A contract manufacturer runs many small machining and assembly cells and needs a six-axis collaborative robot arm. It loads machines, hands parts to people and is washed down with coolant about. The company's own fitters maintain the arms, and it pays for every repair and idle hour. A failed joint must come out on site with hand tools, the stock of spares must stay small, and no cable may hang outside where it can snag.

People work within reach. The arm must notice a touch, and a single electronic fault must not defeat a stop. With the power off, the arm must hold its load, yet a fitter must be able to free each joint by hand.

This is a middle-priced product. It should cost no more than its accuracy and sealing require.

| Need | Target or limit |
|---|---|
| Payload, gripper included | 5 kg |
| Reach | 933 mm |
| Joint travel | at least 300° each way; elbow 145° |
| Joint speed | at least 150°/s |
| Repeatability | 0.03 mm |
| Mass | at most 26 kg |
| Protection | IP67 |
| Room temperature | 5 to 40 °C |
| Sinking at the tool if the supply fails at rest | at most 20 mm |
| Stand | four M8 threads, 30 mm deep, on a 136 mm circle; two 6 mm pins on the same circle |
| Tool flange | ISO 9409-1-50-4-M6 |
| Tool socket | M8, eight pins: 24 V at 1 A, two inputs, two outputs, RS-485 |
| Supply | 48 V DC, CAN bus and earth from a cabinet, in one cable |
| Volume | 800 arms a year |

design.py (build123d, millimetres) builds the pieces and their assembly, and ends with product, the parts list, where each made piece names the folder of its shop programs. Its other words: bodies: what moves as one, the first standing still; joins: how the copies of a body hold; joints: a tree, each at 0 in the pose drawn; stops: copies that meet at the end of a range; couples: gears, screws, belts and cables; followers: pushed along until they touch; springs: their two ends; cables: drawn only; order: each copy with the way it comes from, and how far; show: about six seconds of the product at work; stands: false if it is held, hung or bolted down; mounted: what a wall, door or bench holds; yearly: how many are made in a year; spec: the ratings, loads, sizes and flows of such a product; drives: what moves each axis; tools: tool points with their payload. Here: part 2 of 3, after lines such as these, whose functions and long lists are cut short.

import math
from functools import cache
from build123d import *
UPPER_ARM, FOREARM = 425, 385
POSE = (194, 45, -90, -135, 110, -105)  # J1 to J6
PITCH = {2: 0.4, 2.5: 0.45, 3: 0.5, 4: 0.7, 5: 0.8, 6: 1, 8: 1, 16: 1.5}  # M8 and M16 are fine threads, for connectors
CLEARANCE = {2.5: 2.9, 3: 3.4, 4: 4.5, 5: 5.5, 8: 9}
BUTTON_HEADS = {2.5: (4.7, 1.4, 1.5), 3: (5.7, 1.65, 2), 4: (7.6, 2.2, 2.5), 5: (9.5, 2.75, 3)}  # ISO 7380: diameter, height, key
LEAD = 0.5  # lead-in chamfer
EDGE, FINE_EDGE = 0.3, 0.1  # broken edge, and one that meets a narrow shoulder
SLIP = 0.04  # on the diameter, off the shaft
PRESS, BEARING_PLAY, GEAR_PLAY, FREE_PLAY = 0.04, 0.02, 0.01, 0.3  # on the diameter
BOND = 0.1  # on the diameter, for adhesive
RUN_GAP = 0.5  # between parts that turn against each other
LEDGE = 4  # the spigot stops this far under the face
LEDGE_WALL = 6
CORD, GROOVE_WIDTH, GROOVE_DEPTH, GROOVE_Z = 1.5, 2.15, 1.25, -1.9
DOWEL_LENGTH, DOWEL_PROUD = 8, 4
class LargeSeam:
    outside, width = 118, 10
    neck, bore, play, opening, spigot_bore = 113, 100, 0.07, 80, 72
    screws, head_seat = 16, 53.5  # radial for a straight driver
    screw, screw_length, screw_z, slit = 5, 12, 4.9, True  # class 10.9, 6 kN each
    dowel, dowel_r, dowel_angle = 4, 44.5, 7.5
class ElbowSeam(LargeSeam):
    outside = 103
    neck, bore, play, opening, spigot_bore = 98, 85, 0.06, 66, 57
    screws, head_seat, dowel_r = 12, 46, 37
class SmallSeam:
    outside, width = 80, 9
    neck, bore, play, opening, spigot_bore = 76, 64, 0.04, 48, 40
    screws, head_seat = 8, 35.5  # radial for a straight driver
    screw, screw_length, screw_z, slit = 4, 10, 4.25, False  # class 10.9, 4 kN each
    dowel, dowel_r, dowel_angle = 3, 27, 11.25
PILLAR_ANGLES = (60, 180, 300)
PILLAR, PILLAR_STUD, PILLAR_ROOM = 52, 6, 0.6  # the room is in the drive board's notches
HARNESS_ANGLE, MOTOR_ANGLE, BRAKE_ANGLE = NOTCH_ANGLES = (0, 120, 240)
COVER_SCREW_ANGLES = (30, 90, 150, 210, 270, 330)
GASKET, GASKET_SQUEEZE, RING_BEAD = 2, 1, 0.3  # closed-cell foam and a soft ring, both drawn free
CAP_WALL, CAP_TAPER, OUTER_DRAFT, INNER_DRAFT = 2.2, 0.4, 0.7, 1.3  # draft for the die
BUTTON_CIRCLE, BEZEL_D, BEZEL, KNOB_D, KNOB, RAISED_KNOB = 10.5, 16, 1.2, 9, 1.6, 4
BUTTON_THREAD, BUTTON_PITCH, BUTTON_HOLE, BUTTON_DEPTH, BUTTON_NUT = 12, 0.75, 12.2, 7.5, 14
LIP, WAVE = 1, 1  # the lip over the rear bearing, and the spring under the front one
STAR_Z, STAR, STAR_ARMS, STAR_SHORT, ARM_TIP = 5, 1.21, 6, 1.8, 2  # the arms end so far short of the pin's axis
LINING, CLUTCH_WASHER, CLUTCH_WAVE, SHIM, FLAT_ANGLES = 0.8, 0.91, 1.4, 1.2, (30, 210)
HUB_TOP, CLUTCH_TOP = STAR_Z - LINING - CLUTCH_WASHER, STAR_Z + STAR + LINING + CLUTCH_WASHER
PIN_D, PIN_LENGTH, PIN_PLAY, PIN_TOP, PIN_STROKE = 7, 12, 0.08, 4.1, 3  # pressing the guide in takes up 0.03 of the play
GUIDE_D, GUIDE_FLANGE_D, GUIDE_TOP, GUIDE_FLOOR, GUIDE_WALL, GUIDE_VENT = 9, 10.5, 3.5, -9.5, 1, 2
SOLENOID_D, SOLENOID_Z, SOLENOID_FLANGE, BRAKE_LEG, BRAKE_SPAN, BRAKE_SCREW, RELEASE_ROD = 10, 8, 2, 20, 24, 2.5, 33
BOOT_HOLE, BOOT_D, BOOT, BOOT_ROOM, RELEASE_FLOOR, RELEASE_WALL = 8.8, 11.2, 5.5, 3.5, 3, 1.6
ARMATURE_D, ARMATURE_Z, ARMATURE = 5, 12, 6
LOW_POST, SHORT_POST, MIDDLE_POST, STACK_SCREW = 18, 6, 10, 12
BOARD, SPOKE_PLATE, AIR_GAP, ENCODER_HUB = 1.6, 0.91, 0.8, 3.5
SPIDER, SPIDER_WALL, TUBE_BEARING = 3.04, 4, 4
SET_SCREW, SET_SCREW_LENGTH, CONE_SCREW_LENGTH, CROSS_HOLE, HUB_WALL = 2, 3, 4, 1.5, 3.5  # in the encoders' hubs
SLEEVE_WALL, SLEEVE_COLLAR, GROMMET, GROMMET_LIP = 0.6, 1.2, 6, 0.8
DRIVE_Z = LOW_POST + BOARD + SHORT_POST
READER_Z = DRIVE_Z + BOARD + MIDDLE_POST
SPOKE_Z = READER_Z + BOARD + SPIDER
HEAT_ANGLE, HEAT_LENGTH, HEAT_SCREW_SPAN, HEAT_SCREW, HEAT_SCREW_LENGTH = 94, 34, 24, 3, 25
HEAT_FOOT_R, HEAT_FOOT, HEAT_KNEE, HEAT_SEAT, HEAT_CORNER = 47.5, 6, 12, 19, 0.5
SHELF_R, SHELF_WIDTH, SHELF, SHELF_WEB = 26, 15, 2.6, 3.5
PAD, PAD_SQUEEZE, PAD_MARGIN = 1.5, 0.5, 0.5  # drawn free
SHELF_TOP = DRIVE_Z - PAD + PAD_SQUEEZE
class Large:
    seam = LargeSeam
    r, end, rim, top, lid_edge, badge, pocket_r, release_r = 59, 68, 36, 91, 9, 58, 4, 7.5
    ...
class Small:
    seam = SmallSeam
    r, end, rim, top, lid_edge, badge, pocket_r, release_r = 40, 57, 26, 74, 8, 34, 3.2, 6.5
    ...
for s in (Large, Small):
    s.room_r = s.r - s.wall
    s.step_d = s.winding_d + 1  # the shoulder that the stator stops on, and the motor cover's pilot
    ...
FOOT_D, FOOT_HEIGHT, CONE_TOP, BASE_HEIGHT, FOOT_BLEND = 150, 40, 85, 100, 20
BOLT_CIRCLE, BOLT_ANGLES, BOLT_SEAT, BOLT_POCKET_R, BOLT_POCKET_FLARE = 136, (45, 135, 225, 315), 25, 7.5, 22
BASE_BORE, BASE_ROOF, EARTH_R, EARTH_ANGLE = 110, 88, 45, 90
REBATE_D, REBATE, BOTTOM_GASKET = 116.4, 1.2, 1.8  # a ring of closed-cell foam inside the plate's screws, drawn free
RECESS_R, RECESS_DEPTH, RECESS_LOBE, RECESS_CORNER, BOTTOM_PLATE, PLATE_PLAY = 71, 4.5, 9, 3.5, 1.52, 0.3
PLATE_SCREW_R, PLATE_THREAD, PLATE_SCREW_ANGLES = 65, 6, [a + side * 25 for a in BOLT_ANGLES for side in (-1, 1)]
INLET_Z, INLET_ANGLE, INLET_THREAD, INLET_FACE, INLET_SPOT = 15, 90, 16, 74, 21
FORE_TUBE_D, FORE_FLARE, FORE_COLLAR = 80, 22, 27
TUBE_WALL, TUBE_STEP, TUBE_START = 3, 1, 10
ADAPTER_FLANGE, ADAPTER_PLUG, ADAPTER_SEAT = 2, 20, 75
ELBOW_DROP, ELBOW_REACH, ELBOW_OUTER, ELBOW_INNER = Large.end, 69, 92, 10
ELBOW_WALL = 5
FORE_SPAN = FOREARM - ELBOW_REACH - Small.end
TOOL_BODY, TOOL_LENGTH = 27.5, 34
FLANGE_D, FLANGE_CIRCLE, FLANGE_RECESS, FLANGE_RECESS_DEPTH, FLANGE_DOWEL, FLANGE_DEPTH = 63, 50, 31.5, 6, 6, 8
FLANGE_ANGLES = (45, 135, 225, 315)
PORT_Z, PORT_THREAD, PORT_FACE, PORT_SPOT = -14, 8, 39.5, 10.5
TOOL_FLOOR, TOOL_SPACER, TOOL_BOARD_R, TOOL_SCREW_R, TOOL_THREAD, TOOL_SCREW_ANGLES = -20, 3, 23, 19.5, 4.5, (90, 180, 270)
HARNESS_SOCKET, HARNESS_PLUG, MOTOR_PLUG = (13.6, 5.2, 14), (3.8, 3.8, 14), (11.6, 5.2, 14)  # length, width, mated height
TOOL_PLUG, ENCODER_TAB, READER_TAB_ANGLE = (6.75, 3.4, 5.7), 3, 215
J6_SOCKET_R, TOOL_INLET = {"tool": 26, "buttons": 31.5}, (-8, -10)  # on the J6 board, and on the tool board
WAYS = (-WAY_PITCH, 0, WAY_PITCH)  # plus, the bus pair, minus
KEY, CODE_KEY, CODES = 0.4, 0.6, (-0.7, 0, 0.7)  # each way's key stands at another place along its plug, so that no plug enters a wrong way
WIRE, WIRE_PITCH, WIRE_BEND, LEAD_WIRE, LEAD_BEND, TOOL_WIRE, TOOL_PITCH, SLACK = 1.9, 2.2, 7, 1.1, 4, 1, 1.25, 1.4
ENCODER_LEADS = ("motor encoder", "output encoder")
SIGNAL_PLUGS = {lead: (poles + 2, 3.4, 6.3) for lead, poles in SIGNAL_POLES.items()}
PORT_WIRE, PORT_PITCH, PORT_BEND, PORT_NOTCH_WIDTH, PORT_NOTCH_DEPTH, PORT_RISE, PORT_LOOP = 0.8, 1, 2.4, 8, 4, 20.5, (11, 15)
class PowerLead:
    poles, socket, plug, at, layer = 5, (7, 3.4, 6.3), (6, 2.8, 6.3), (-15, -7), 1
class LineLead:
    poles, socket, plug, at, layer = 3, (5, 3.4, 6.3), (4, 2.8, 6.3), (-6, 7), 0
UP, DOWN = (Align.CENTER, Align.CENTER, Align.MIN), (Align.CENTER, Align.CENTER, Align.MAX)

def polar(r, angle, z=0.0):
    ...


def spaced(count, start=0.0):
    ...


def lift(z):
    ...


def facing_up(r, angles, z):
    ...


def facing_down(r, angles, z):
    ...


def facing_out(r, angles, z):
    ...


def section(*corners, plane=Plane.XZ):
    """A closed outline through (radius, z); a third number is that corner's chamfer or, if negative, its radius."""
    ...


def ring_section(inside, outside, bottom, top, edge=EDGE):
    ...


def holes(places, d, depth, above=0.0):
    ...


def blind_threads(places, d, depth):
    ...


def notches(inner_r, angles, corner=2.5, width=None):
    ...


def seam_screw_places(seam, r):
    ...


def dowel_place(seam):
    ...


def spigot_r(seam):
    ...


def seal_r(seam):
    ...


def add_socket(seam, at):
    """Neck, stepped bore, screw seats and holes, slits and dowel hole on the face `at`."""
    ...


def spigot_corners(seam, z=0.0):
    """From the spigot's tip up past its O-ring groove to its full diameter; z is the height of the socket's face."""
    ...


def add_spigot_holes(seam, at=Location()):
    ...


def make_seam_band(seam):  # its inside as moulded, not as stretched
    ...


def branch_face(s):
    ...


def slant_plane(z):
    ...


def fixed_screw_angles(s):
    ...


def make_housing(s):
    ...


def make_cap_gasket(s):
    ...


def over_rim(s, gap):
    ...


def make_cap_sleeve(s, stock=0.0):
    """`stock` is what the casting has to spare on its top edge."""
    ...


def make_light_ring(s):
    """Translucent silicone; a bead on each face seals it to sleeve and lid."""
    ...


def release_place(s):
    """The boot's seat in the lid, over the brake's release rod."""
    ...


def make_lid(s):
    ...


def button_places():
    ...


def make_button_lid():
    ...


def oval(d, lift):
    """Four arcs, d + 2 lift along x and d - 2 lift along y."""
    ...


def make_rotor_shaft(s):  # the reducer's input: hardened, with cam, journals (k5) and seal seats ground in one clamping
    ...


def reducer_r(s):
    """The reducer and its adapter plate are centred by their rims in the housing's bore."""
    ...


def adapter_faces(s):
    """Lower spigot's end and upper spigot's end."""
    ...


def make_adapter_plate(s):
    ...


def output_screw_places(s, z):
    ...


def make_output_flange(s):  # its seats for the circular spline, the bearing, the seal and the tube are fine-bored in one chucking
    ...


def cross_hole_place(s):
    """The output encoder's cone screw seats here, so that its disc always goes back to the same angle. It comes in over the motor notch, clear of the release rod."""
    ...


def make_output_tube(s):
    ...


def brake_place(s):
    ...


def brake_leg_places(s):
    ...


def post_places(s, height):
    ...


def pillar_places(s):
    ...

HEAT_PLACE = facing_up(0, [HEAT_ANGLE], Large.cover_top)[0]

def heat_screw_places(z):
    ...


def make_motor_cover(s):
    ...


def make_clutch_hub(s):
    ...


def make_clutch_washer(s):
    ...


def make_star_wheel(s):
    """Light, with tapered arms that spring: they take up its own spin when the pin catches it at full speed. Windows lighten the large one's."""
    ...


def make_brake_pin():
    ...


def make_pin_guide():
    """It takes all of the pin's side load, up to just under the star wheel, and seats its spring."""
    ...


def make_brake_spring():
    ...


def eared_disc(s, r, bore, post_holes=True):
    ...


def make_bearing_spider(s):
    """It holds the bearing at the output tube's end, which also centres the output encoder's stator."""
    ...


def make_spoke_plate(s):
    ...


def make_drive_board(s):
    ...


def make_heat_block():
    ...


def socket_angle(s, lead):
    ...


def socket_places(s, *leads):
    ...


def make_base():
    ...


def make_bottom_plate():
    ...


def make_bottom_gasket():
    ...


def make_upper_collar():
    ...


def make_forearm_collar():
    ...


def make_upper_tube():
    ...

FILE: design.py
@cache
def make_forearm_tube():
    r, far, seat = FORE_TUBE_D / 2, FORE_SPAN - SmallSeam.width - ADAPTER_FLANGE, (ADAPTER_SEAT + BOND) / 2
    with BuildPart() as tube:
        revolve(section((r - TUBE_WALL, TUBE_START), (r - TUBE_STEP, TUBE_START, LEAD), (r - TUBE_STEP, FORE_COLLAR), (r, FORE_COLLAR), (r, far, EDGE), (seat, far, LEAD),
                        (seat, far - ADAPTER_PLUG - 1), (r - TUBE_WALL, far - ADAPTER_PLUG - 1)), Axis.Z)
    return tube.part


@cache
def make_wrist_adapter():
    seam = SmallSeam
    shoulder = seam.width + ADAPTER_FLANGE
    with BuildPart() as adapter:
        revolve(section((seam.spigot_bore / 2, -LEDGE, LEAD), *spigot_corners(seam), (spigot_r(seam), seam.width), (seam.outside / 2, seam.width, EDGE), (seam.outside / 2, shoulder),
                        (ADAPTER_SEAT / 2, shoulder), (ADAPTER_SEAT / 2, shoulder + ADAPTER_PLUG, LEAD), (ADAPTER_SEAT / 2 - TUBE_WALL, shoulder + ADAPTER_PLUG),
                        (ADAPTER_SEAT / 2 - TUBE_WALL, shoulder + 3, -2), (seam.spigot_bore / 2, shoulder + 3)), Axis.Z)
        add_spigot_holes(seam)
    return adapter.part


ELBOW_FACE = Pos(ELBOW_REACH, 0, -ELBOW_DROP) * Rot(0, 90, 0)


@cache
def elbow_body(wall=0.0):
    """A loft from the joint's face round to the forearm's, between an outer and an inner arc."""
    big, small = LargeSeam.outside / 2, ElbowSeam.outside / 2
    outer_centre = Vector(ELBOW_OUTER - big, 0, ELBOW_OUTER - ELBOW_DROP - small)
    inner_centre = Vector(big + ELBOW_INNER, 0, ELBOW_INNER - ELBOW_DROP + small)

    def on_arc(centre, radius, angle):
        return centre + Vector(-math.cos(math.radians(angle)), 0, -math.sin(math.radians(angle))) * radius

    rows = [(Vector(-big, 0, 0), Vector(big, 0, 0), big), (Vector(-big, 0, outer_centre.Z / 2), Vector(big, 0, inner_centre.Z / 2), big)]
    rows += [(on_arc(outer_centre, ELBOW_OUTER, a), on_arc(inner_centre, ELBOW_INNER, b), big - (big - small) * share)
             for a, b, share in ((2, 2, 0.02), (18, 14, 0.1), (34, 27, 0.22), (50, 40, 0.37), (66, 53, 0.54), (82, 66, 0.72))]
    rows += [(Vector((outer_centre.X + ELBOW_REACH) / 2 - 4, 0, -ELBOW_DROP - small), on_arc(inner_centre, ELBOW_INNER, 78), small + 1),
             (Vector(ELBOW_REACH, 0, -ELBOW_DROP - small), Vector(ELBOW_REACH, 0, small - ELBOW_DROP), small)]
    with BuildPart() as body:
        for outer, inner, half_width in rows:
            across = (inner - outer).normalized()
            with BuildSketch(Plane((outer + inner) / 2, x_dir=across, z_dir=across.cross(Vector(0, 1, 0)))):
                Ellipse((inner - outer).length / 2 - wall, half_width - wall - 0.001)
        loft()
    return body.part


@cache
def elbow_room():
    back = LEDGE + LEDGE_WALL
    with BuildPart() as room:
        add(elbow_body(ELBOW_WALL))
        split(bisect_by=Plane.XY.offset(-back), keep=Keep.BOTTOM)
        split(bisect_by=Plane.YZ.offset(ELBOW_REACH - back), keep=Keep.BOTTOM)
        for seam, face in ((LargeSeam, Location()), (ElbowSeam, ELBOW_FACE)):
            with Locations(face * Pos(0, 0, -back - 1)):
                Cylinder(seam.opening / 2, back, align=UP)
    return room.part


@cache
def make_elbow():
    with BuildPart() as elbow:
        add(elbow_body())
        add_socket(LargeSeam, Location())
        add_socket(ElbowSeam, ELBOW_FACE)
        add(elbow_room(), mode=Mode.SUBTRACT)
    return elbow.part


# ================================================================ tool end
@cache
def make_tool_end():
    seam, r = SmallSeam, SmallSeam.outside / 2
    with BuildPart() as tool:
        revolve(section((0, FLANGE_RECESS_DEPTH - TOOL_LENGTH), (FLANGE_RECESS / 2, FLANGE_RECESS_DEPTH - TOOL_LENGTH), (FLANGE_RECESS / 2, -TOOL_LENGTH, 1), (FLANGE_D / 2, -TOOL_LENGTH, 1),
                        (FLANGE_D / 2, -TOOL_BODY), (r, -TOOL_BODY, -1.5), (r, 0, EDGE), (seam.opening / 2, 0), (seam.opening / 2, TOOL_FLOOR), (0, TOOL_FLOOR)), Axis.Z)
        add_socket(seam, Location())
        blind_threads(facing_down(FLANGE_CIRCLE / 2, FLANGE_ANGLES, -TOOL_LENGTH), 6, FLANGE_DEPTH + 1)
        holes(facing_down(FLANGE_CIRCLE / 2, [0], -TOOL_LENGTH), FLANGE_DOWEL, FLANGE_DEPTH)
        blind_threads(facing_up(TOOL_SCREW_R, TOOL_SCREW_ANGLES, TOOL_FLOOR), 2.5, TOOL_THREAD)
        port = facing_out(PORT_FACE, [0], PORT_Z)
        holes(port, PORT_SPOT, 0, above=2)
        holes(port, PORT_THREAD, PORT_FACE - seam.opening / 2 + 1)
    return tool.part


@cache
def make_tool_board():
    with BuildPart() as board:
        with BuildSketch():
            Circle(TOOL_BOARD_R)
            add(notches(TOOL_BOARD_R - PORT_NOTCH_DEPTH, [0], width=PORT_NOTCH_WIDTH), mode=Mode.SUBTRACT)
            with Locations(*facing_up(TOOL_SCREW_R, TOOL_SCREW_ANGLES, 0)):
                Circle(1.35, mode=Mode.SUBTRACT)
        extrude(amount=BOARD)
    return board.part


# ================================================================ bought pieces
SCREW_HEADS = {2.5: (4.5, 2.5, 2), 3: (5.5, 3, 2.5), 4: (7, 4, 3), 8: (13, 8, 6)}  # ISO 4762: diameter, height, key


def add_key_socket(top, key, depth):
    with BuildSketch(Plane.XY.offset(top)) as hexagon:
        RegularPolygon(key / 2, 6, major_radius=False)
    extrude(hexagon.sketch, amount=-depth, mode=Mode.SUBTRACT)


@cache
def make_cap_screw(d, length):
    head, height, key = SCREW_HEADS[d]
    with BuildPart() as screw:
        revolve(section((0, -length), (d / 2, -length, d / 10), (d / 2, 0), (head / 2, 0), (head / 2, height, d / 12), (0, height)), Axis.Z)
        add_key_socket(height, key, height * 0.55)
    return screw.part


@cache
def make_button_screw(d, length):
    head, height, key = BUTTON_HEADS[d]
    with BuildPart() as screw:
        revolve(section((0, -length), (d / 2, -length, d / 10), (d / 2, 0), (head / 2, 0), (head / 2, height * 0.15), (head * 0.42, height * 0.6), (key * 0.65, height), (0, height)), Axis.Z)
        add_key_socket(height, key, height * 0.6)
    return screw.part


@cache
def make_set_screw(length, point):
    with BuildPart() as screw:
        revolve(section((0, -length), (SET_SCREW / 2, -length, point), (SET_SCREW / 2, 0, 0.2), (0, 0)), Axis.Z)
        add_key_socket(0, 0.9, 1.2)
    return screw.part


@cache
def make_ring(inside, outside, height, edge=EDGE):
    with BuildPart() as ring:
        revolve(ring_section(inside, outside, 0, height, edge), Axis.Z)
    return ring.part


def ball_row(d, width):
    r, middle, ball = d / 2, width / 2, width / 4
    return [(r, 0), (r, middle - ball), (r + ball, middle), (r, middle + ball), (r, width)]


@cache
def make_inner_ring(bore, race_d, width, edge=EDGE):
    with BuildPart() as ring:
        revolve(section((bore / 2, 0, edge), *ball_row(race_d, width), (bore / 2, width, edge)), Axis.Z)
    return ring.part


@cache
def make_outer_ring(outside, race_d, width, edge=EDGE):
    with BuildPart() as ring:
        revolve(section((outside / 2, 0, edge), *ball_row(race_d + 0.16, width), (outside / 2, width, edge)), Axis.Z)
    return ring.part


def rotor_bearing(s):
    return make_inner_ring(s.journal, s.inner_ring_d, s.bearing_width), make_outer_ring(s.bearing_d, s.inner_ring_d, s.bearing_width)


def tube_bearing(s):
    return make_inner_ring(s.tube_seat, s.tube_seat + 2, TUBE_BEARING, 0.2), make_outer_ring(s.tube_bearing_d, s.tube_seat + 2, TUBE_BEARING, 0.2)


@cache
def make_dowel(d):
    with BuildPart() as dowel:
        revolve(section((0, 0), (d / 2, 0, d / 10), (d / 2, DOWEL_LENGTH, d / 10), (0, DOWEL_LENGTH)), Axis.Z)
    return dowel.part


@cache
def make_o_ring(seam):
    with BuildPart() as ring:
        Torus(seal_r(seam) - GROOVE_DEPTH + CORD / 2, CORD / 2)
    return ring.part


@cache
def make_lip_seal(shaft, bore, width):  # lip and rim at their fitted sizes
    inner, outer = shaft / 2, bore / 2
    with BuildPart() as seal:
        revolve(section((inner + 0.6, 0), (outer, 0, EDGE), (outer, width, EDGE), (outer - 1, width), (outer - 1, 1.2), (inner + 1.3, 1.2), (inner + 1.3, width - 0.8),
                        (inner, width - 0.8), (inner, width - 1.6), (inner + 0.6, width - 2.2)), Axis.Z)
    return seal.part


@cache
def make_wave_spring(inside, outside, height=WAVE, strip=0.3):
    """Three waves, drawn 0.1 into the faces that it presses apart."""
    rise, angles = (height + 0.2 - strip) / 2, spaced(24)
    inner, outer = (Edge.make_spline([polar(d / 2, a, rise * (1 + math.cos(math.radians(3 * a))) - 0.1) for a in angles], periodic=True) for d in (inside, outside))
    with BuildPart() as spring:
        extrude(Face.make_surface_from_curves(inner, outer), amount=strip, dir=(0, 0, 1))
    return spring.part


def make_clutch_spring(s):
    return make_wave_spring(s.wave_bore, s.wave_d, CLUTCH_WAVE, s.wave_strip)


@cache
def make_circlip(s):
    """DIN 471."""
    r = s.clip_groove / 2
    with BuildPart() as clip:
        with BuildSketch():
            with Locations((-0.3, 0)):
                Circle(r + 2.6)
            with Locations((r + 1.8, 0)):
                RectangleRounded(4, 9, 1.5)
            Circle(r, mode=Mode.SUBTRACT)
            with Locations((r + 2, 0)):
                Rectangle(6, 1.5, mode=Mode.SUBTRACT)
            with Locations((r + 1.8, 2.6), (r + 1.8, -2.6)):
                Circle(0.85, mode=Mode.SUBTRACT)
        extrude(amount=s.clip)
    return clip.part


@cache
def make_flexspline(s):
    cup, teeth, mouth = s.cup_d / 2, s.cup_d / 2 + 2 * s.cup_wall, s.spline_bottom + 1
    with BuildPart() as hat:
        revolve(section((cup, mouth), (teeth, mouth), (teeth, s.ring_bottom), (cup + s.cup_wall, s.ring_bottom + 1), (cup + s.cup_wall, s.ring_top), (reducer_r(s), s.ring_top),
                        (reducer_r(s), s.hat_top, EDGE), (s.hat_bore / 2, s.hat_top, EDGE), (s.hat_bore / 2, s.ring_top + s.cup_wall), (cup, s.ring_top + s.cup_wall)), Axis.Z)
        holes(facing_up(s.fixed_r, fixed_screw_angles(s), s.hat_top), CLEARANCE[s.screw], s.hat_top - s.ring_top)
    return hat.part


@cache
def make_circular_spline(s):
    with BuildPart() as spline:
        revolve(ring_section(s.cup_d + 4 * s.cup_wall + 0.2, s.spline_d - GEAR_PLAY, s.spline_bottom, s.ring_bottom), Axis.Z)
        holes(output_screw_places(s, s.spline_bottom), CLEARANCE[s.screw], s.ring_bottom - s.spline_bottom)
    return spline.part


def roller_race(s, play):
    """The V in which the crossed rollers run."""
    middle, half = (s.ring_top + s.ring_bottom) / 2, s.screw * 0.6
    return [(s.race_r + play, middle - half), (s.race_r + play + half, middle), (s.race_r + play, middle + half)]


@cache
def make_roller_outer_ring(s):
    with BuildPart() as ring:
        revolve(section((s.race_r + 0.08, s.ring_bottom), *roller_race(s, 0.08), (s.race_r + 0.08, s.ring_top), (reducer_r(s), s.ring_top), (reducer_r(s), s.ring_bottom, EDGE)), Axis.Z)
        holes(facing_up(s.fixed_r, fixed_screw_angles(s), s.ring_top), CLEARANCE[s.screw], s.ring_top - s.ring_bottom)
    return ring.part


def roller_thread_end(s):
    return s.output_seat + s.output_screw + 2


@cache
def make_roller_inner_ring(s):
    bore = s.cup_d / 2 + 2 * s.cup_wall + 0.8
    with BuildPart() as ring:
        revolve(section((s.race_r, s.ring_bottom), *roller_race(s, 0), (s.race_r, s.ring_top - 1), (bore, s.ring_top - 1), (bore, s.ring_bottom)), Axis.Z)
        holes(output_screw_places(s, s.ring_bottom), s.screw, roller_thread_end(s) - s.ring_bottom)
    return ring.part


@cache
def make_flexible_bearing(s):  # both rings as one, on the rotor
    with BuildPart() as bearing:
        with BuildSketch(Plane.XY.offset(s.cam_bottom)):
            add(oval(s.cup_d - 0.08 - 2 * s.cam_lift, s.cam_lift))
            add(oval(s.cam_d, s.cam_lift), mode=Mode.SUBTRACT)
        extrude(amount=s.cam_width)
    return bearing.part


@cache
def make_stator(s):
    bore, stack, winding = s.rotor_d / 2 + RUN_GAP, (s.stator_d - 0.06) / 2, s.winding_d / 2
    bottom, top = s.stack_bottom - s.end_turn, s.stack_top + s.end_turn
    with BuildPart() as stator:
        revolve(section((bore, s.stack_bottom), (bore + 1.5, s.stack_bottom), (bore + 1.5, bottom, -1.5), (winding, bottom, -1.5), (winding, s.stack_bottom), (stack, s.stack_bottom),
                        (stack, s.stack_top, LEAD), (winding, s.stack_top), (winding, top, -1), (bore + 1.5, top, -1.5), (bore + 1.5, s.stack_top), (bore, s.stack_top)), Axis.Z)
    return stator.part


def make_magnet_rotor(s):
    return make_ring(s.rotor_seat, s.rotor_d, s.stack_top - s.stack_bottom)


@cache
def make_encoder_rotor(s, bore):
    """The motor encoder's has a lip that stops on the shaft's step; the output encoder's stops on the tube's, and has a collar for the tube's bearing."""
    seat, hub, disc, top, lip = (bore + SLIP) / 2, bore / 2 + HUB_WALL, s.encoder_r - 1.5, ENCODER_HUB + BOARD, (s.shaft_end + BOND) / 2
    if bore == s.journal:
        inside = [(lip, top), (lip, ENCODER_HUB), (seat, ENCODER_HUB), (seat, 0, EDGE)]
    else:
        inside = [(seat + 0.9, top), (seat + 0.9, top + AIR_GAP), (seat, top + AIR_GAP), (seat, 0, FINE_EDGE)]
    with BuildPart() as rotor:
        revolve(section((hub, 0), (hub, ENCODER_HUB), (disc, ENCODER_HUB), (disc, top), *inside), Axis.Z)
        holes(facing_out(hub, [0], ENCODER_HUB / 2), SET_SCREW, HUB_WALL + 0.5)
    return rotor.part


@cache
def make_encoder_stator(s, lead_angle):
    with BuildPart() as stator:
        extrude(eared_disc(s, s.encoder_r, s.tube_bearing_d + SLIP), amount=BOARD)
        with Locations(*facing_up(s.encoder_r + ENCODER_TAB - 2.5, [lead_angle], 0)):
            Box(5, 6, BOARD + 1.8, align=UP)
        with Locations(*facing_up(s.encoder_r - 5, NOTCH_ANGLES, BOARD)):
            Box(4, 4, 0.9, align=UP)
    return stator.part


@cache
def make_solenoid():
    """Its origin is on the motor cover's top face."""
    with BuildPart() as case:
        with Locations((0, 0, SOLENOID_Z)):
            Cylinder(SOLENOID_D / 2, BRAKE_LEG - SOLENOID_Z, align=UP)
        with BuildSketch(Plane.XY.offset(BRAKE_LEG)):
            Circle(SOLENOID_D / 2)
            SlotCenterToCenter(BRAKE_SPAN, 6, rotation=90)
            with Locations((0, BRAKE_SPAN / 2), (0, -BRAKE_SPAN / 2)):
                Circle(CLEARANCE[BRAKE_SCREW] / 2, mode=Mode.SUBTRACT)
        extrude(amount=SOLENOID_FLANGE)
        holes(lift(BRAKE_LEG + SOLENOID_FLANGE), 3.1, SOLENOID_FLANGE)
        holes(lift(ARMATURE_Z + ARMATURE + PIN_STROKE), ARMATURE_D + 0.1, ARMATURE + PIN_STROKE)
        holes(lift(ARMATURE_Z), 2.1, ARMATURE_Z - SOLENOID_Z)
    return case.part


@cache
def make_plunger():
    """Its tip only pushes on the pin; its other end stands under the lid's boot."""
    r, shoulder, top = ARMATURE_D / 2, ARMATURE_Z + ARMATURE, BRAKE_LEG + SOLENOID_FLANGE + RELEASE_ROD
    with BuildPart() as plunger:
        revolve(section((0, PIN_TOP), (1, PIN_TOP, EDGE), (1, ARMATURE_Z), (r, ARMATURE_Z), (r, shoulder), (1.5, shoulder), (1.5, top, EDGE), (0, top)), Axis.Z)
    return plunger.part


@cache
def make_release_boot():
    """Its cone folds when a finger pushes the knob down on the release rod."""
    seat, flange, knob = (BOOT_HOLE - BOND) / 2, BOOT_D / 2, 3.2
    with BuildPart() as boot:
        revolve(section((seat - 0.75, -1.5), (seat, -1.5), (seat, 0), (flange, 0), (flange, 0.8), (seat, 0.8), (knob, BOOT_ROOM), (knob, BOOT, -0.8), (0, BOOT),
                        (0, BOOT_ROOM), (knob - 0.8, BOOT_ROOM), (seat - 0.75, 0.5)), Axis.Z)
    return boot.part


@cache
def make_gap_pad():
    with BuildPart() as pad:
        Box(SHELF_WIDTH - 2 * PAD_MARGIN, HEAT_LENGTH - 2 * PAD_MARGIN, PAD, align=UP)
    return pad.part


def standoff_socket(length):
    return min(length - 1, 7.5)


@cache
def make_standoff(thread, flats, length, stud):
    with BuildPart() as standoff:
        with BuildSketch():
            RegularPolygon(flats / 2, 6, major_radius=False, rotation=30)
        extrude(amount=length)
        Cylinder(thread / 2, stud, align=DOWN)
        holes([Pos(0, 0, length)], thread, standoff_socket(length))
    return standoff.part


POSTS = {"low": (0, LOW_POST, 5), "short": (LOW_POST + BOARD, SHORT_POST, 6), "middle": (DRIVE_Z + BOARD, MIDDLE_POST, 6)}  # foot, length, stud


def make_post(s, which):
    return make_standoff(s.post, s.post_flats, *POSTS[which][1:])


def make_pillar(s):
    return make_standoff(s.post, s.post_flats, PILLAR, PILLAR_STUD)


@cache
def make_cable_sleeve(s):
    """It snaps into the spoke plate and lines the output tube down to its grommet."""
    top, under, bottom, r = s.sleeve_mouth - SLEEVE_COLLAR, s.cover_top + SPOKE_Z - 0.1, s.tube_bottom + GROMMET + 1, s.eye_d / 2 - 0.05
    with BuildPart() as sleeve:
        revolve(section((r - SLEEVE_WALL, bottom), (r, bottom), (r, under - 1), (r + 0.35, under), (r, under), (r, top), (r + 1.8, top), (r + 1.8, s.sleeve_mouth, -0.5),
                        (r - SLEEVE_WALL, s.sleeve_mouth, -0.8)), Axis.Z)
    return sleeve.part


@cache
def make_grommet(bore, wire=WIRE, span=2 * WIRE_PITCH):
    """One at each end of a hollow shaft grips the wires, so that they twist between the two and not at a plug."""
    r = bore / 2 + 0.1
    with BuildPart() as grommet:
        revolve(section((0, -GROMMET), (r, -GROMMET, EDGE), (r, 0), (r + 1.2, 0), (r + 1.2, GROMMET_LIP), (0, GROMMET_LIP)), Axis.Z)
        with BuildSketch():
            SlotCenterToCenter(span, wire, rotation=90)
        extrude(amount=GROMMET, both=True, mode=Mode.SUBTRACT)
    return grommet.part


def sleeve_inside(s):
    return s.eye_d - 0.1 - 2 * SLEEVE_WALL


@cache
def make_socket(size, plug=None):
    """A shrouded header with a keyway; its length lies along y."""
    length, width, height = size
    with BuildPart() as socket:
        Box(width, length, height * 0.6, align=UP)
        add(make_plug(plug or size), mode=Mode.SUBTRACT)
    return socket.part


@cache
def make_plug(size, key=KEY, code=0.0):
    length, width, height = size
    with BuildPart() as plug:
        with Locations((0, 0, height * 0.2)):
            Box(width - 1.4, length - 1.4, height * 0.4, align=UP)
        with Locations((width / 2 - 0.7, code, height * 0.2)):
            Box(2 * key, length / 4, height * 0.4, align=UP)
        with Locations((0, 0, height * 0.6)):
            Box(width, length, height * 0.4, align=UP)
    return plug.part


def make_harness_plug(way):
    return make_plug(HARNESS_PLUG, CODE_KEY, CODES[way])


@cache
def make_harness_socket():
    length, width, height = HARNESS_SOCKET
    with BuildPart() as socket:
        Box(width, length, height * 0.6, align=UP)
        for way, along in enumerate(WAYS):
            with Locations((0, along)):
                add(make_harness_plug(way), mode=Mode.SUBTRACT)
    return socket.part


@cache
def make_push_button(proud=0.0):
    """Its knob stands so far over the lid, inside a bevelled bezel; without one it has a plain face."""
    body, bezel, knob = BUTTON_THREAD / 2, BEZEL_D / 2, KNOB_D / 2
    face = [(bezel, BEZEL, 0.8), (knob + 0.4, BEZEL), (knob + 0.4, BEZEL / 2), (knob, BEZEL / 2), (knob, proud, -0.5), (0, proud)] if proud else [(bezel, BEZEL, EDGE), (0, BEZEL)]
    with BuildPart() as button:
        revolve(section((0, -BUTTON_DEPTH), (body, -BUTTON_DEPTH), (body, 0), (bezel, 0), *face), Axis.Z)
    return button.part


@cache
def make_button_nut():
    with BuildPart() as nut:
        with BuildSketch():
            RegularPolygon(BUTTON_NUT / 2, 6, major_radius=False)
            Circle(BUTTON_THREAD / 2, mode=Mode.SUBTRACT)
        extrude(amount=2)
    return nut.part


@cache
def make_panel_connector(thread, reach, collar, collar_height, body, proud):
    """Screwed in from outside, with eight pin holes in its mouth."""
    with BuildPart() as connector:
        revolve(section((0, -reach), (thread / 2, -reach, LEAD), (thread / 2, 0), (collar / 2, 0), (collar / 2, collar_height, EDGE), (body / 2, collar_height), (body / 2, proud, EDGE),
                        (body / 2 - 1, proud), (body / 2 - 1, proud * 0.6), (0, proud * 0.6)), Axis.Z)
        holes(facing_up(body / 4, spaced(7), proud * 0.6) + [Pos(0, 0, proud * 0.6)], body / 10, 2)
    return connector.part


@cache
def make_earth_lug():
    with BuildPart() as lug:
        with BuildSketch():
            Circle(3.2)
            with Locations((-6, 0)):
                Rectangle(8, 3.6)
            Circle(1.6, mode=Mode.SUBTRACT)
        extrude(amount=0.8)
        with Locations((-8, 0, 0)):
            Box(5, 3.6, 3, align=UP)
    return lug.part


# ================================================================ where the modules stand
def past_seam(s):
    return Pos(0, 0, s.end + s.seam.width)


BASE_FACE = Pos(0, 0, BASE_HEIGHT)

OUT1 = BASE_FACE * past_seam(Large)
J1 = OUT1 * Rot(0, 0, POSE[0])
OUT2 = J1 * branch_face(Large) * past_seam(Large)
J2 = OUT2 * Rot(0, 0, 180 + POSE[1])
J3 = J2 * Pos(UPPER_ARM, 0, 0) * Rot(0, 0, 180)
OUT3 = J3 * Rot(0, 0, 180 + POSE[2])
ELBOW = OUT3 * past_seam(Large).inverse()
J4 = ELBOW * Pos(FOREARM, 0, -ELBOW_DROP) * Rot(0, 180, 0)
OUT4 = J4 * Rot(0, 0, POSE[3])
J5 = OUT4 * (branch_face(Small) * past_seam(Small)).inverse()
OUT5 = J5 * Rot(0, 0, POSE[4])
J6 = OUT5 * (branch_face(Small) * past_seam(Small)).inverse()
OUT6 = J6 * Rot(0, 0, POSE[5])
TOOL = OUT6 * past_seam(Small).inverse()
Large.housings, Large.outputs = (J1, J2, J3), (OUT1, OUT2, OUT3)
Small.housings, Small.outputs = (J4, J5, J6), (OUT4, OUT5, OUT6)
LargeSeam.faces = (BASE_FACE, J1 * branch_face(Large), J2 * branch_face(Large), J3 * branch_face(Large), ELBOW)
ElbowSeam.faces = (ELBOW * ELBOW_FACE,)
SmallSeam.faces = (J4 * branch_face(Small), J5 * branch_face(Small), J6 * branch_face(Small), TOOL)
SIZES = (Large, Small)
MODULES = [(s, housing, output) for s in SIZES for housing, output in zip(s.housings, s.outputs)]
TOOL_BOARD = TOOL * Pos(0, 0, TOOL_FLOOR + TOOL_SPACER)
INLET = facing_out(INLET_FACE, [INLET_ANGLE], INLET_Z)[0]
PORT = TOOL * facing_out(PORT_FACE, [0], PORT_Z)[0]
EARTH = facing_down(EARTH_R, [EARTH_ANGLE], BASE_ROOF)[0]
TOOL_SOCKET = TOOL_BOARD * Pos(*TOOL_INLET, BOARD + TOOL_PLUG[1] / 2) * Rot(0, 90, 0)
# The branch's socket is turned round, so that its wires reach their notch uncrossed; J6 has the tool's socket instead of the last.
HARNESS_SOCKETS = [frame * place * Rot(0, 0, turn) for s, frame, _ in MODULES for place, turn in zip(socket_places(s, "branch", "tube"), (180, 0))][:-1]
POWER_PORT, LINE_PORT = (TOOL_BOARD * Pos(*lead.at, BOARD) * Rot(0, 0, 90) for lead in (PowerLead, LineLead))
ROW_ANGLES = (-90, 0, 0, 0, 0, 180)  # of the wires, where they leave each output tube
SLEEVE_MOUTHS = [frame * facing_up(0, [socket_angle(s, "tool" if frame is J6 else "tube")], s.sleeve_mouth)[0] for s, frame, _ in MODULES]
TUBE_MOUTHS = [output * facing_down(0, [angle], s.tube_bottom)[0] for (s, _, output), angle in zip(MODULES, ROW_ANGLES)]
INLET_REACH, PORT_REACH, PLATE_Z = 19, 15, RECESS_DEPTH - BOTTOM_PLATE


def in_housings(s, piece, places=lift(0)):
    return [frame * place * piece for frame in s.housings for place in places]


def in_outputs(s, piece, places=lift(0)):
    return [frame * place * piece for frame in s.outputs for place in places]


def in_all(piece, places):
    return [copy for s in SIZES for copy in in_housings(s, piece, places(s))]


def on_seams(seam, piece, places=lift(0)):
    return [face * place * piece for face in seam.faces for place in places]


def gasket_place(s):
    return [slant_plane(over_rim(s, GASKET / 2)).location * Pos(0, 0, -(GASKET + GASKET_SQUEEZE) / 2)]


def washer_places(s):
    return lift(s.cover_top + HUB_TOP) + lift(s.cover_top + CLUTCH_TOP - CLUTCH_WASHER)


def lining_places(s):
    return lift(s.cover_top + STAR_Z - LINING) + lift(s.cover_top + STAR_Z + STAR)


def set_screw_place(s):
    """The motor encoder's screw bears on a flat."""
    return facing_out(s.journal / 2 - s.flat + SET_SCREW_LENGTH, FLAT_ANGLES[1:], s.motor_hub + ENCODER_HUB / 2)[0]


def cone_screw_place(s):
    return cross_hole_place(s) * Pos(0, 0, HUB_WALL)


def cap_screw_places(s):
    return facing_up(s.post_r, PILLAR_ANGLES, s.pillar_top + s.lid_floor)


if __name__ == "__main__":
    assembly = Compound(children=[
        Pos(0, 0, 0) * make_base(),  # Base-1
        Pos(0, 0, RECESS_DEPTH + (REBATE - BOTTOM_GASKET) / 2) * make_bottom_gasket(),  # Bottom gasket-1
        Pos(0, 0, PLATE_Z) * make_bottom_plate(),  # Bottom plate-1
        *[place * make_button_screw(3, 6) for place in facing_down(PLATE_SCREW_R, PLATE_SCREW_ANGLES, PLATE_Z)],  # Bottom screw
        *[place * make_cap_screw(8, BOLT_SEAT) for place in facing_up(BOLT_CIRCLE / 2, BOLT_ANGLES, BOLT_SEAT)],  # Foot bolt
        INLET * make_panel_connector(INLET_THREAD, INLET_REACH, 20, 2.5, 16, 21),  # Base connector-1
        EARTH * make_earth_lug(),  # Earth lug-1
        EARTH * Pos(0, 0, 0.8) * make_button_screw(3, 8),  # Earth screw-1
        LargeSeam.faces[2] * make_upper_collar(),  # Upper arm collar-1
        LargeSeam.faces[3] * make_upper_collar(),  # Upper arm collar-2
        LargeSeam.faces[2] * make_upper_tube(),  # Upper arm tube-1
        ELBOW * make_elbow(),  # Elbow bend-1
        ElbowSeam.faces[0] * make_forearm_collar(),  # Forearm collar-1
        ElbowSeam.faces[0] * make_forearm_tube(),  # Forearm tube-1
        SmallSeam.faces[0] * make_wrist_adapter(),  # Wrist adapter-1
        TOOL * make_tool_end(),  # Tool end-1
        TOOL_BOARD * make_tool_board(),  # Tool board-1
        *[TOOL * place * make_ring(2.7, 4.5, TOOL_SPACER, 0.1) for place in facing_up(TOOL_SCREW_R, TOOL_SCREW_ANGLES, TOOL_FLOOR)],  # Tool board spacer
        *[TOOL_BOARD * place * make_button_screw(2.5, 8) for place in facing_up(TOOL_SCREW_R, TOOL_SCREW_ANGLES, BOARD)],  # Tool board screw
        TOOL_SOCKET * make_socket(TOOL_PLUG),  # Tool board socket-1
        TOOL_SOCKET * make_plug(TOOL_PLUG),  # Tool board plug-1
        POWER_PORT * make_socket(PowerLead.socket, PowerLead.plug),  # Port power socket-1
        POWER_PORT * make_plug(PowerLead.plug),  # Port power plug-1
        LINE_PORT * make_socket(LineLead.socket, LineLead.plug),  # Port line socket-1
        LINE_PORT * make_plug(LineLead.plug),  # Port line plug-1
        PORT * make_panel_connector(PORT_THREAD, PORT_REACH, 10, 1.5, 8, 4),  # Tool connector-1
        *on_seams(LargeSeam, make_seam_band(LargeSeam)),  # Large seam band
        *on_seams(LargeSeam, make_o_ring(LargeSeam), lift(GROOVE_Z)),  # Large seam O-ring
        *on_seams(LargeSeam, make_dowel(LargeSeam.dowel), [dowel_place(LargeSeam) * Pos(0, 0, DOWEL_PROUD - DOWEL_LENGTH)]),  # Large seam dowel
        *on_seams(LargeSeam, make_button_screw(LargeSeam.screw, LargeSeam.screw_length), seam_screw_places(LargeSeam, LargeSeam.head_seat)),  # Large seam screw
        *on_seams(ElbowSeam, make_seam_band(ElbowSeam)),  # Elbow seam band
        *on_seams(ElbowSeam, make_o_ring(ElbowSeam), lift(GROOVE_Z)),  # Elbow seam O-ring
        *on_seams(ElbowSeam, make_dowel(ElbowSeam.dowel), [dowel_place(ElbowSeam) * Pos(0, 0, DOWEL_PROUD - DOWEL_LENGTH)]),  # Elbow seam dowel
        *on_seams(ElbowSeam, make_button_screw(ElbowSeam.screw, ElbowSeam.screw_length), seam_screw_places(ElbowSeam, ElbowSeam.head_seat)),  # Elbow seam screw
        *on_seams(SmallSeam, make_seam_band(SmallSeam)),  # Small seam band
        *on_seams(SmallSeam, make_o_ring(SmallSeam), lift(GROOVE_Z)),  # Small seam O-ring
        *on_seams(SmallSeam, make_dowel(SmallSeam.dowel), [dowel_place(SmallSeam) * Pos(0, 0, DOWEL_PROUD - DOWEL_LENGTH)]),  # Small seam dowel
        *on_seams(SmallSeam, make_button_screw(SmallSeam.screw, SmallSeam.screw_length), seam_screw_places(SmallSeam, SmallSeam.head_seat)),  # Small seam screw
        *in_housings(Large, make_housing(Large)),  # Large housing
        *in_housings(Large, make_stator(Large)),  # Large stator
        *in_housings(Large, make_magnet_rotor(Large), lift(Large.stack_bottom)),  # Large magnet rotor
        *in_housings(Large, make_rotor_shaft(Large)),  # Large rotor shaft
        *in_housings(Large, make_flexspline(Large)),  # Large flexspline
        *in_housings(Large, make_flexible_bearing(Large)),  # Large wave generator bearing
        *in_housings(Large, make_roller_outer_ring(Large)),  # Large crossed roller outer ring
        *in_outputs(Large, make_roller_inner_ring(Large)),  # Large crossed roller inner ring
        *in_outputs(Large, make_circular_spline(Large)),  # Large circular spline
        *in_housings(Large, make_adapter_plate(Large)),  # Large adapter plate
        *in_housings(Large, make_lip_seal(Large.seal_seat, Large.shaft_seal_d, Large.shaft_seal_width), facing_down(0, [0], adapter_faces(Large)[1])),  # Large shaft seal
        *in_housings(Large, make_cap_screw(Large.screw, Large.fixed_screw), facing_down(Large.fixed_r, fixed_screw_angles(Large), Large.ring_bottom)),  # Large reducer screw
        *in_housings(Large, make_lip_seal(2 * spigot_r(Large.seam), Large.bore, Large.seal_width), lift(RUN_GAP - Large.end)),  # Large output seal
        *in_outputs(Large, make_output_flange(Large)),  # Large output flange
        *in_outputs(Large, make_output_tube(Large)),  # Large output tube
        *in_outputs(Large, make_cap_screw(Large.screw, Large.output_screw), output_screw_places(Large, Large.output_seat)),  # Large output screw
        *in_outputs(Large, make_lip_seal(Large.shaft_end, Large.inner_seal_d, Large.inner_seal_width), lift(Large.tube_shoulder)),  # Large inner seal
        *in_housings(Large, rotor_bearing(Large)[0], lift(Large.front_bearing) + lift(Large.rear_bearing)),  # Large bearing inner ring
        *in_outputs(Large, rotor_bearing(Large)[1], lift(Large.front_bearing)),  # Large front bearing outer ring
        *in_housings(Large, rotor_bearing(Large)[1], lift(Large.rear_bearing)),  # Large rear bearing outer ring
        *in_outputs(Large, make_wave_spring(Large.bearing_d - 3.4, Large.bearing_d - 0.4), lift(Large.spring_seat)),  # Large preload wave spring
        *in_housings(Large, make_motor_cover(Large)),  # Large motor cover
        *in_housings(Large, make_cap_screw(Large.post, Large.cover_screw_length), facing_up(Large.cover_screw_r, COVER_SCREW_ANGLES, Large.cover_top)),  # Large cover screw
        *in_housings(Large, make_clutch_hub(Large), lift(Large.cover_top)),  # Large clutch hub
        *in_housings(Large, make_star_wheel(Large), lift(Large.cover_top + STAR_Z)),  # Large star wheel
        *in_housings(Large, make_clutch_washer(Large), washer_places(Large)),  # Large clutch washer
        *in_housings(Large, make_ring(Large.journal + FREE_PLAY, Large.lining_d, LINING, 0), lining_places(Large)),  # Large clutch lining
        *in_housings(Large, make_clutch_spring(Large), lift(Large.cover_top + CLUTCH_TOP)),  # Large clutch wave spring
        *in_housings(Large, make_ring(Large.journal + BOND, Large.shim_d, SHIM, 0), lift(Large.shim_z)),  # Large clutch shim
        *in_housings(Large, make_circlip(Large), lift(Large.clip_z)),  # Large circlip
        *in_housings(Large, make_encoder_rotor(Large, Large.journal), facing_up(0, FLAT_ANGLES[1:], Large.motor_hub)),  # Large motor encoder rotor
        *in_housings(Large, make_encoder_stator(Large, MOTOR_ANGLE), lift(Large.cover_top + LOW_POST)),  # Large motor encoder stator
        *in_housings(Large, make_encoder_rotor(Large, Large.tube_seat), facing_up(0, [MOTOR_ANGLE], Large.output_hub)),  # Large output encoder rotor
        *in_housings(Large, make_encoder_stator(Large, READER_TAB_ANGLE), lift(Large.cover_top + READER_Z)),  # Large output encoder stator
        *in_housings(Large, make_drive_board(Large), lift(Large.cover_top + DRIVE_Z)),  # Large drive board
        *in_housings(Large, make_heat_block(), [HEAT_PLACE]),  # Heat block
        *in_housings(Large, make_gap_pad(), [HEAT_PLACE * Pos(SHELF_R + SHELF_WIDTH / 2, 0, SHELF_TOP)]),  # Gap pad
        *in_housings(Large, make_cap_screw(HEAT_SCREW, HEAT_SCREW_LENGTH), [HEAT_PLACE * place for place in heat_screw_places(HEAT_SEAT)]),  # Heat block screw
        *in_housings(Large, make_post(Large, "low"), post_places(Large, POSTS["low"][0])),  # Large low post
        *in_housings(Large, make_post(Large, "short"), post_places(Large, POSTS["short"][0])),  # Large short post
        *in_housings(Large, make_post(Large, "middle"), post_places(Large, POSTS["middle"][0])),  # Large middle post
        *in_outputs(Large, tube_bearing(Large)[0], lift(Large.cover_top + READER_Z)),  # Large tube bearing inner ring
        *in_housings(Large, tube_bearing(Large)[1], lift(Large.cover_top + READER_Z)),  # Large tube bearing outer ring
        *in_housings(Large, make_bearing_spider(Large), lift(Large.cover_top + READER_Z + BOARD)),  # Large bearing spider
        *in_housings(Large, make_spoke_plate(Large), lift(Large.cover_top + SPOKE_Z)),  # Large spoke plate
        *in_housings(Large, make_button_screw(Large.post, STACK_SCREW), post_places(Large, SPOKE_Z + SPOKE_PLATE)),  # Large stack screw
        *in_housings(Large, make_pillar(Large), pillar_places(Large)),  # Large cap pillar
        *in_housings(Large, make_cable_sleeve(Large)),  # Large cable sleeve
        *[place * make_grommet(sleeve_inside(Large)) for place in SLEEVE_MOUTHS[:3]],  # Large wire grommet
        *[place * make_grommet(Large.tube_bore) for place in TUBE_MOUTHS[:3]],  # Large tube grommet
        *in_housings(Large, make_cap_gasket(Large), gasket_place(Large)),  # Large cap gasket
        *in_housings(Large, make_cap_sleeve(Large)),  # Large cap sleeve
        *in_housings(Large, make_light_ring(Large), lift(Large.ring_z)),  # Large light ring
        *in_housings(Large, make_cap_screw(Large.post, Large.cap_screw_length), cap_screw_places(Large)),  # Large cap screw
        *in_housings(Small, make_housing(Small)),  # Small housing
        *in_housings(Small, make_stator(Small)),  # Small stator
        *in_housings(Small, make_magnet_rotor(Small), lift(Small.stack_bottom)),  # Small magnet rotor
        *in_housings(Small, make_rotor_shaft(Small)),  # Small rotor shaft
        *in_housings(Small, make_flexspline(Small)),  # Small flexspline
        *in_housings(Small, make_flexible_bearing(Small)),  # Small wave generator bearing
        *in_housings(Small, make_roller_outer_ring(Small)),  # Small crossed roller outer ring
        *in_outputs(Small, make_roller_inner_ring(Small)),  # Small crossed roller inner ring
        *in_outputs(Small, make_circular_spline(Small)),  # Small circular spline
        *in_housings(Small, make_adapter_plate(Small)),  # Small adapter plate
        *in_housings(Small, make_lip_seal(Small.seal_seat, Small.shaft_seal_d, Small.shaft_seal_width), facing_down(0, [0], adapter_faces(Small)[1])),  # Small shaft seal
        *in_housings(Small, make_cap_screw(Small.screw, Small.fixed_screw), facing_down(Small.fixed_r, fixed_screw_angles(Small), Small.ring_bottom)),  # Small reducer screw
        *in_housings(Small, make_lip_seal(2 * spigot_r(Small.seam), Small.bore, Small.seal_width), lift(RUN_GAP - Small.end)),  # Small output seal
        *in_outputs(Small, make_output_flange(Small)),  # Small output flange
        *in_outputs(Small, make_output_tube(Small)),  # Small output tube
        *in_outputs(Small, make_cap_screw(Small.screw, Small.output_screw), output_screw_places(Small, Small.output_seat)),  # Small output screw
        *in_outputs(Small, make_lip_seal(Small.shaft_end, Small.inner_seal_d, Small.inner_seal_width), lift(Small.tube_shoulder)),  # Small inner seal
        *in_housings(Small, rotor_bearing(Small)[0], lift(Small.front_bearing) + lift(Small.rear_bearing)),  # Small bearing inner ring
        *in_outputs(Small, rotor_bearing(Small)[1], lift(Small.front_bearing)),  # Small front bearing outer ring
        *in_housings(Small, rotor_bearing(Small)[1], lift(Small.rear_bearing)),  # Small rear bearing outer ring
        *in_outputs(Small, make_wave_spring(Small.bearing_d - 3.4, Small.bearing_d - 0.4), lift(Small.spring_seat)),  # Small preload wave spring
        *in_housings(Small, make_motor_cover(Small)),  # Small motor cover
        *in_housings(Small, make_cap_screw(Small.post, Small.cover_screw_length), facing_up(Small.cover_screw_r, COVER_SCREW_ANGLES, Small.cover_top)),  # Small cover screw
        *in_housings(Small, make_clutch_hub(Small), lift(Small.cover_top)),  # Small clutch hub
        *in_housings(Small, make_star_wheel(Small), lift(Small.cover_top + STAR_Z)),  # Small star wheel
        *in_housings(Small, make_clutch_washer(Small), washer_places(Small)),  # Small clutch washer
        *in_housings(Small, make_ring(Small.journal + FREE_PLAY, Small.lining_d, LINING, 0), lining_places(Small)),  # Small clutch lining
        *in_housings(Small, make_clutch_spring(Small), lift(Small.cover_top + CLUTCH_TOP)),  # Small clutch wave spring
        *in_housings(Small, make_ring(Small.journal + BOND, Small.shim_d, SHIM, 0), lift(Small.shim_z)),  # Small clutch shim
        *in_housings(Small, make_circlip(Small), lift(Small.clip_z)),  # Small circlip
        *in_housings(Small, make_encoder_rotor(Small, Small.journal), facing_up(0, FLAT_ANGLES[1:], Small.motor_hub)),  # Small motor encoder rotor
        *in_housings(Small, make_encoder_stator(Small, MOTOR_ANGLE), lift(Small.cover_top + LOW_POST)),  # Small motor encoder stator
        *in_housings(Small, make_encoder_rotor(Small, Small.tube_seat), facing_up(0, [MOTOR_ANGLE], Small.output_hub)),  # Small output encoder rotor
        *in_housings(Small, make_encoder_stator(Small, READER_TAB_ANGLE), lift(Small.cover_top + READER_Z)),  # Small output encoder stator
        *in_housings(Small, make_drive_board(Small), lift(Small.cover_top + DRIVE_Z)),  # Small drive board
        *in_housings(Small, make_post(Small, "low"), post_places(Small, POSTS["low"][0])),  # Small low post
        *in_housings(Small, make_post(Small, "short"), post_places(Small, POSTS["short"][0])),  # Small short post
        *in_housings(Small, make_post(Small, "middle"), post_places(Small, POSTS["middle"][0])),  # Small middle post
        *in_outputs(Small, tube_bearing(Small)[0], lift(Small.cover_top + READER_Z)),  # Small tube bearing inner ring
        *in_housings(Small, tube_bearing(Small)[1], lift(Small.cover_top + READER_Z)),  # Small tube bearing outer ring
        *in_housings(Small, make_bearing_spider(Small), lift(Small.cover_top + READER_Z + BOARD)),  # Small bearing spider
        *in_housings(Small, make_spoke_plate(Small), lift(Small.cover_top + SPOKE_Z)),  # Small spoke plate
        *in_housings(Small, make_button_screw(Small.post, STACK_SCREW), post_places(Small, SPOKE_Z + SPOKE_PLATE)),  # Small stack screw
        *in_housings(Small, make_pillar(Small), pillar_places(Small)),  # Small cap pillar
        *in_housings(Small, make_cable_sleeve(Small)),  # Small cable sleeve
        *[place * make_grommet(sleeve_inside(Small)) for place in SLEEVE_MOUTHS[3:5]],  # Small wire grommet
        *[place * make_grommet(Small.tube_bore) for place in TUBE_MOUTHS[3:5]],  # Small tube grommet
        *in_housings(Small, make_cap_gasket(Small), gasket_place(Small)),  # Small cap gasket
        *in_housings(Small, make_cap_sleeve(Small)),  # Small cap sleeve
        *in_housings(Small, make_light_ring(Small), lift(Small.ring_z)),  # Small light ring
        *in_housings(Small, make_cap_screw(Small.post, Small.cap_screw_length), cap_screw_places(Small)),  # Small cap screw
        *in_housings(Large, make_lid(Large)),  # Large lid
        *[frame * make_lid(Small) for frame in (J4, J5)],  # Small lid
        J6 * make_button_lid(),  # Button lid-1
        J6 * button_places()[0] * make_push_button(RAISED_KNOB),  # Raised push button-1
        J6 * button_places()[1] * make_push_button(KNOB),  # Push button-1
        J6 * button_places()[2] * make_push_button(),  # Flat push button-1
        *[J6 * place * Pos(0, 0, -CAP_WALL - 2) * make_button_nut() for place in button_places()],  # Button nut
        SLEEVE_MOUTHS[5] * make_grommet(sleeve_inside(Small), TOOL_WIRE, 3 * TOOL_PITCH),  # Tool wire grommet-1
        TUBE_MOUTHS[5] * make_grommet(Small.tube_bore, TOOL_WIRE, 3 * TOOL_PITCH),  # Tool tube grommet-1
        *in_all(make_set_screw(SET_SCREW_LENGTH, 0.4), lambda s: [set_screw_place(s)]),  # Encoder set screw
        *in_all(make_set_screw(CONE_SCREW_LENGTH, 0.75), lambda s: [cone_screw_place(s)]),  # Encoder cone screw
        *in_all(make_pin_guide(), lambda s: [brake_place(s)]),  # Brake pin guide
        *in_all(make_brake_pin(), lambda s: [brake_place(s)]),  # Brake pin
        *in_all(make_brake_spring(), lambda s: [brake_place(s) * Pos(0, 0, GUIDE_FLOOR)]),  # Brake spring
        *in_all(make_solenoid(), lambda s: [brake_place(s)]),  # Brake solenoid
        *in_all(make_plunger(), lambda s: [brake_place(s)]),  # Brake release rod
        *in_all(make_release_boot(), lambda s: [release_place(s)]),  # Release boot
        *in_all(make_standoff(BRAKE_SCREW, 4, BRAKE_LEG, 5), brake_leg_places),  # Brake post
        *in_all(make_button_screw(BRAKE_SCREW, 6), lambda s: [place * Pos(0, 0, BRAKE_LEG + SOLENOID_FLANGE) for place in brake_leg_places(s)]),  # Brake screw
        *[place * make_harness_socket() for place in HARNESS_SOCKETS],  # Harness socket
        *[place * Pos(0, WAYS[0]) * make_harness_plug(0) for place in HARNESS_SOCKETS],  # Harness plus plug
        *[place * Pos(0, WAYS[1]) * make_harness_plug(1) for place in HARNESS_SOCKETS],  # Harness bus plug
        *[place * Pos(0, WAYS[2]) * make_harness_plug(2) for place in HARNESS_SOCKETS],  # Harness minus plug
        *in_all(make_socket(MOTOR_PLUG), lambda s: socket_places(s, "motor")),  # Motor socket
        *in_all(make_plug(MOTOR_PLUG), lambda s: socket_places(s, "motor")),  # Motor plug
        *in_all(make_socket(SIGNAL_PLUGS["motor encoder"]), lambda s: socket_places(s, *ENCODER_LEADS)),  # Signal socket
        *in_all(make_plug(SIGNAL_PLUGS["motor encoder"]), lambda s: socket_places(s, *ENCODER_LEADS)),  # Signal plug
        *in_all(make_socket(SIGNAL_PLUGS["brake"]), lambda s: socket_places(s, "brake")),  # Brake socket
        *in_all(make_plug(SIGNAL_PLUGS["brake"]), lambda s: socket_places(s, "brake")),  # Brake plug
        *in_all(make_socket(SIGNAL_PLUGS["thermistor"]), lambda s: socket_places(s, "thermistor")),  # Thermistor socket
        *in_all(make_plug(SIGNAL_PLUGS["thermistor"]), lambda s: socket_places(s, "thermistor")),  # Thermistor plug
        J6 * socket_places(Small, "buttons")[0] * make_socket(SIGNAL_PLUGS["buttons"]),  # Button socket-1
        J6 * socket_places(Small, "buttons")[0] * make_plug(SIGNAL_PLUGS["buttons"]),  # Button plug-1
        J6 * socket_places(Small, "tool")[0] * make_socket(TOOL_PLUG),  # Tool lead socket-1
        J6 * socket_places(Small, "tool")[0] * make_plug(TOOL_PLUG),  # Tool lead plug-1
    ])


# ================================================================ product
LINKS = ("base", "shoulder", "upper arm", "forearm", "wrist 1", "wrist 2", "tool")
HOUSING_LINK = [LINKS[k] for k in (1, 2, 2, 3, 4, 5)]
OUTPUT_LINK = [LINKS[k] for k in (0, 1, 3, 4, 5, 6)]
GREY, SILVER, ANODISED = "#3a3e4a paint", "#c4c7d0 paint", "aluminium"


def spot(frame, *point):
    return [round(v, 3) for v in (frame * Pos(*point)).position]


def heading(frame, *way):
    return [round(v, 6) for v in (frame * Pos(*way)).position - frame.position]


def numbered(name, count, group=0):
    return [f"{name}-{group * count + n + 1}" for n in range(count)]


def own(k, name, count=1):
    """Copies in module k of a piece that comes in two sizes."""
    return numbered(f"{MODULES[k][0].__name__} {name}", count, k % 3)


def shared(k, name, count=1):
    return numbered(name, count, k)


def made(name, material, finish, **more):
    return {name: {"folder": name.lower().replace(" ", "_"), "material": material, "finish": finish, **more}}


def bought(name, what, finish=None, grams=None, **more):
    return {name: {"bought": what, **({"finish": finish} if finish else {}), **({"grams": grams} if grams else {}), **more}}


def thread(male, d, start, end, x=0.0, y=0.0, pitch=None):
    return {"male": male, "d": d, "pitch": pitch or PITCH[d], "from": [x, y, start], "to": [x, y, end]}


def hub_thread(bore):
    return {"male": False, "d": SET_SCREW, "pitch": PITCH[SET_SCREW], "from": [bore / 2 + HUB_WALL, 0, ENCODER_HUB / 2], "to": [bore / 2, 0, ENCODER_HUB / 2]}


def standoff(name, d, length, stud, metal="brass", material="brass C360"):
    return bought(name, f"{metal} hex standoff M{d} x {length}, male-female", metal, material=material,
                  threads=[thread(True, d, 0, -stud), thread(False, d, length, length - standoff_socket(length))])
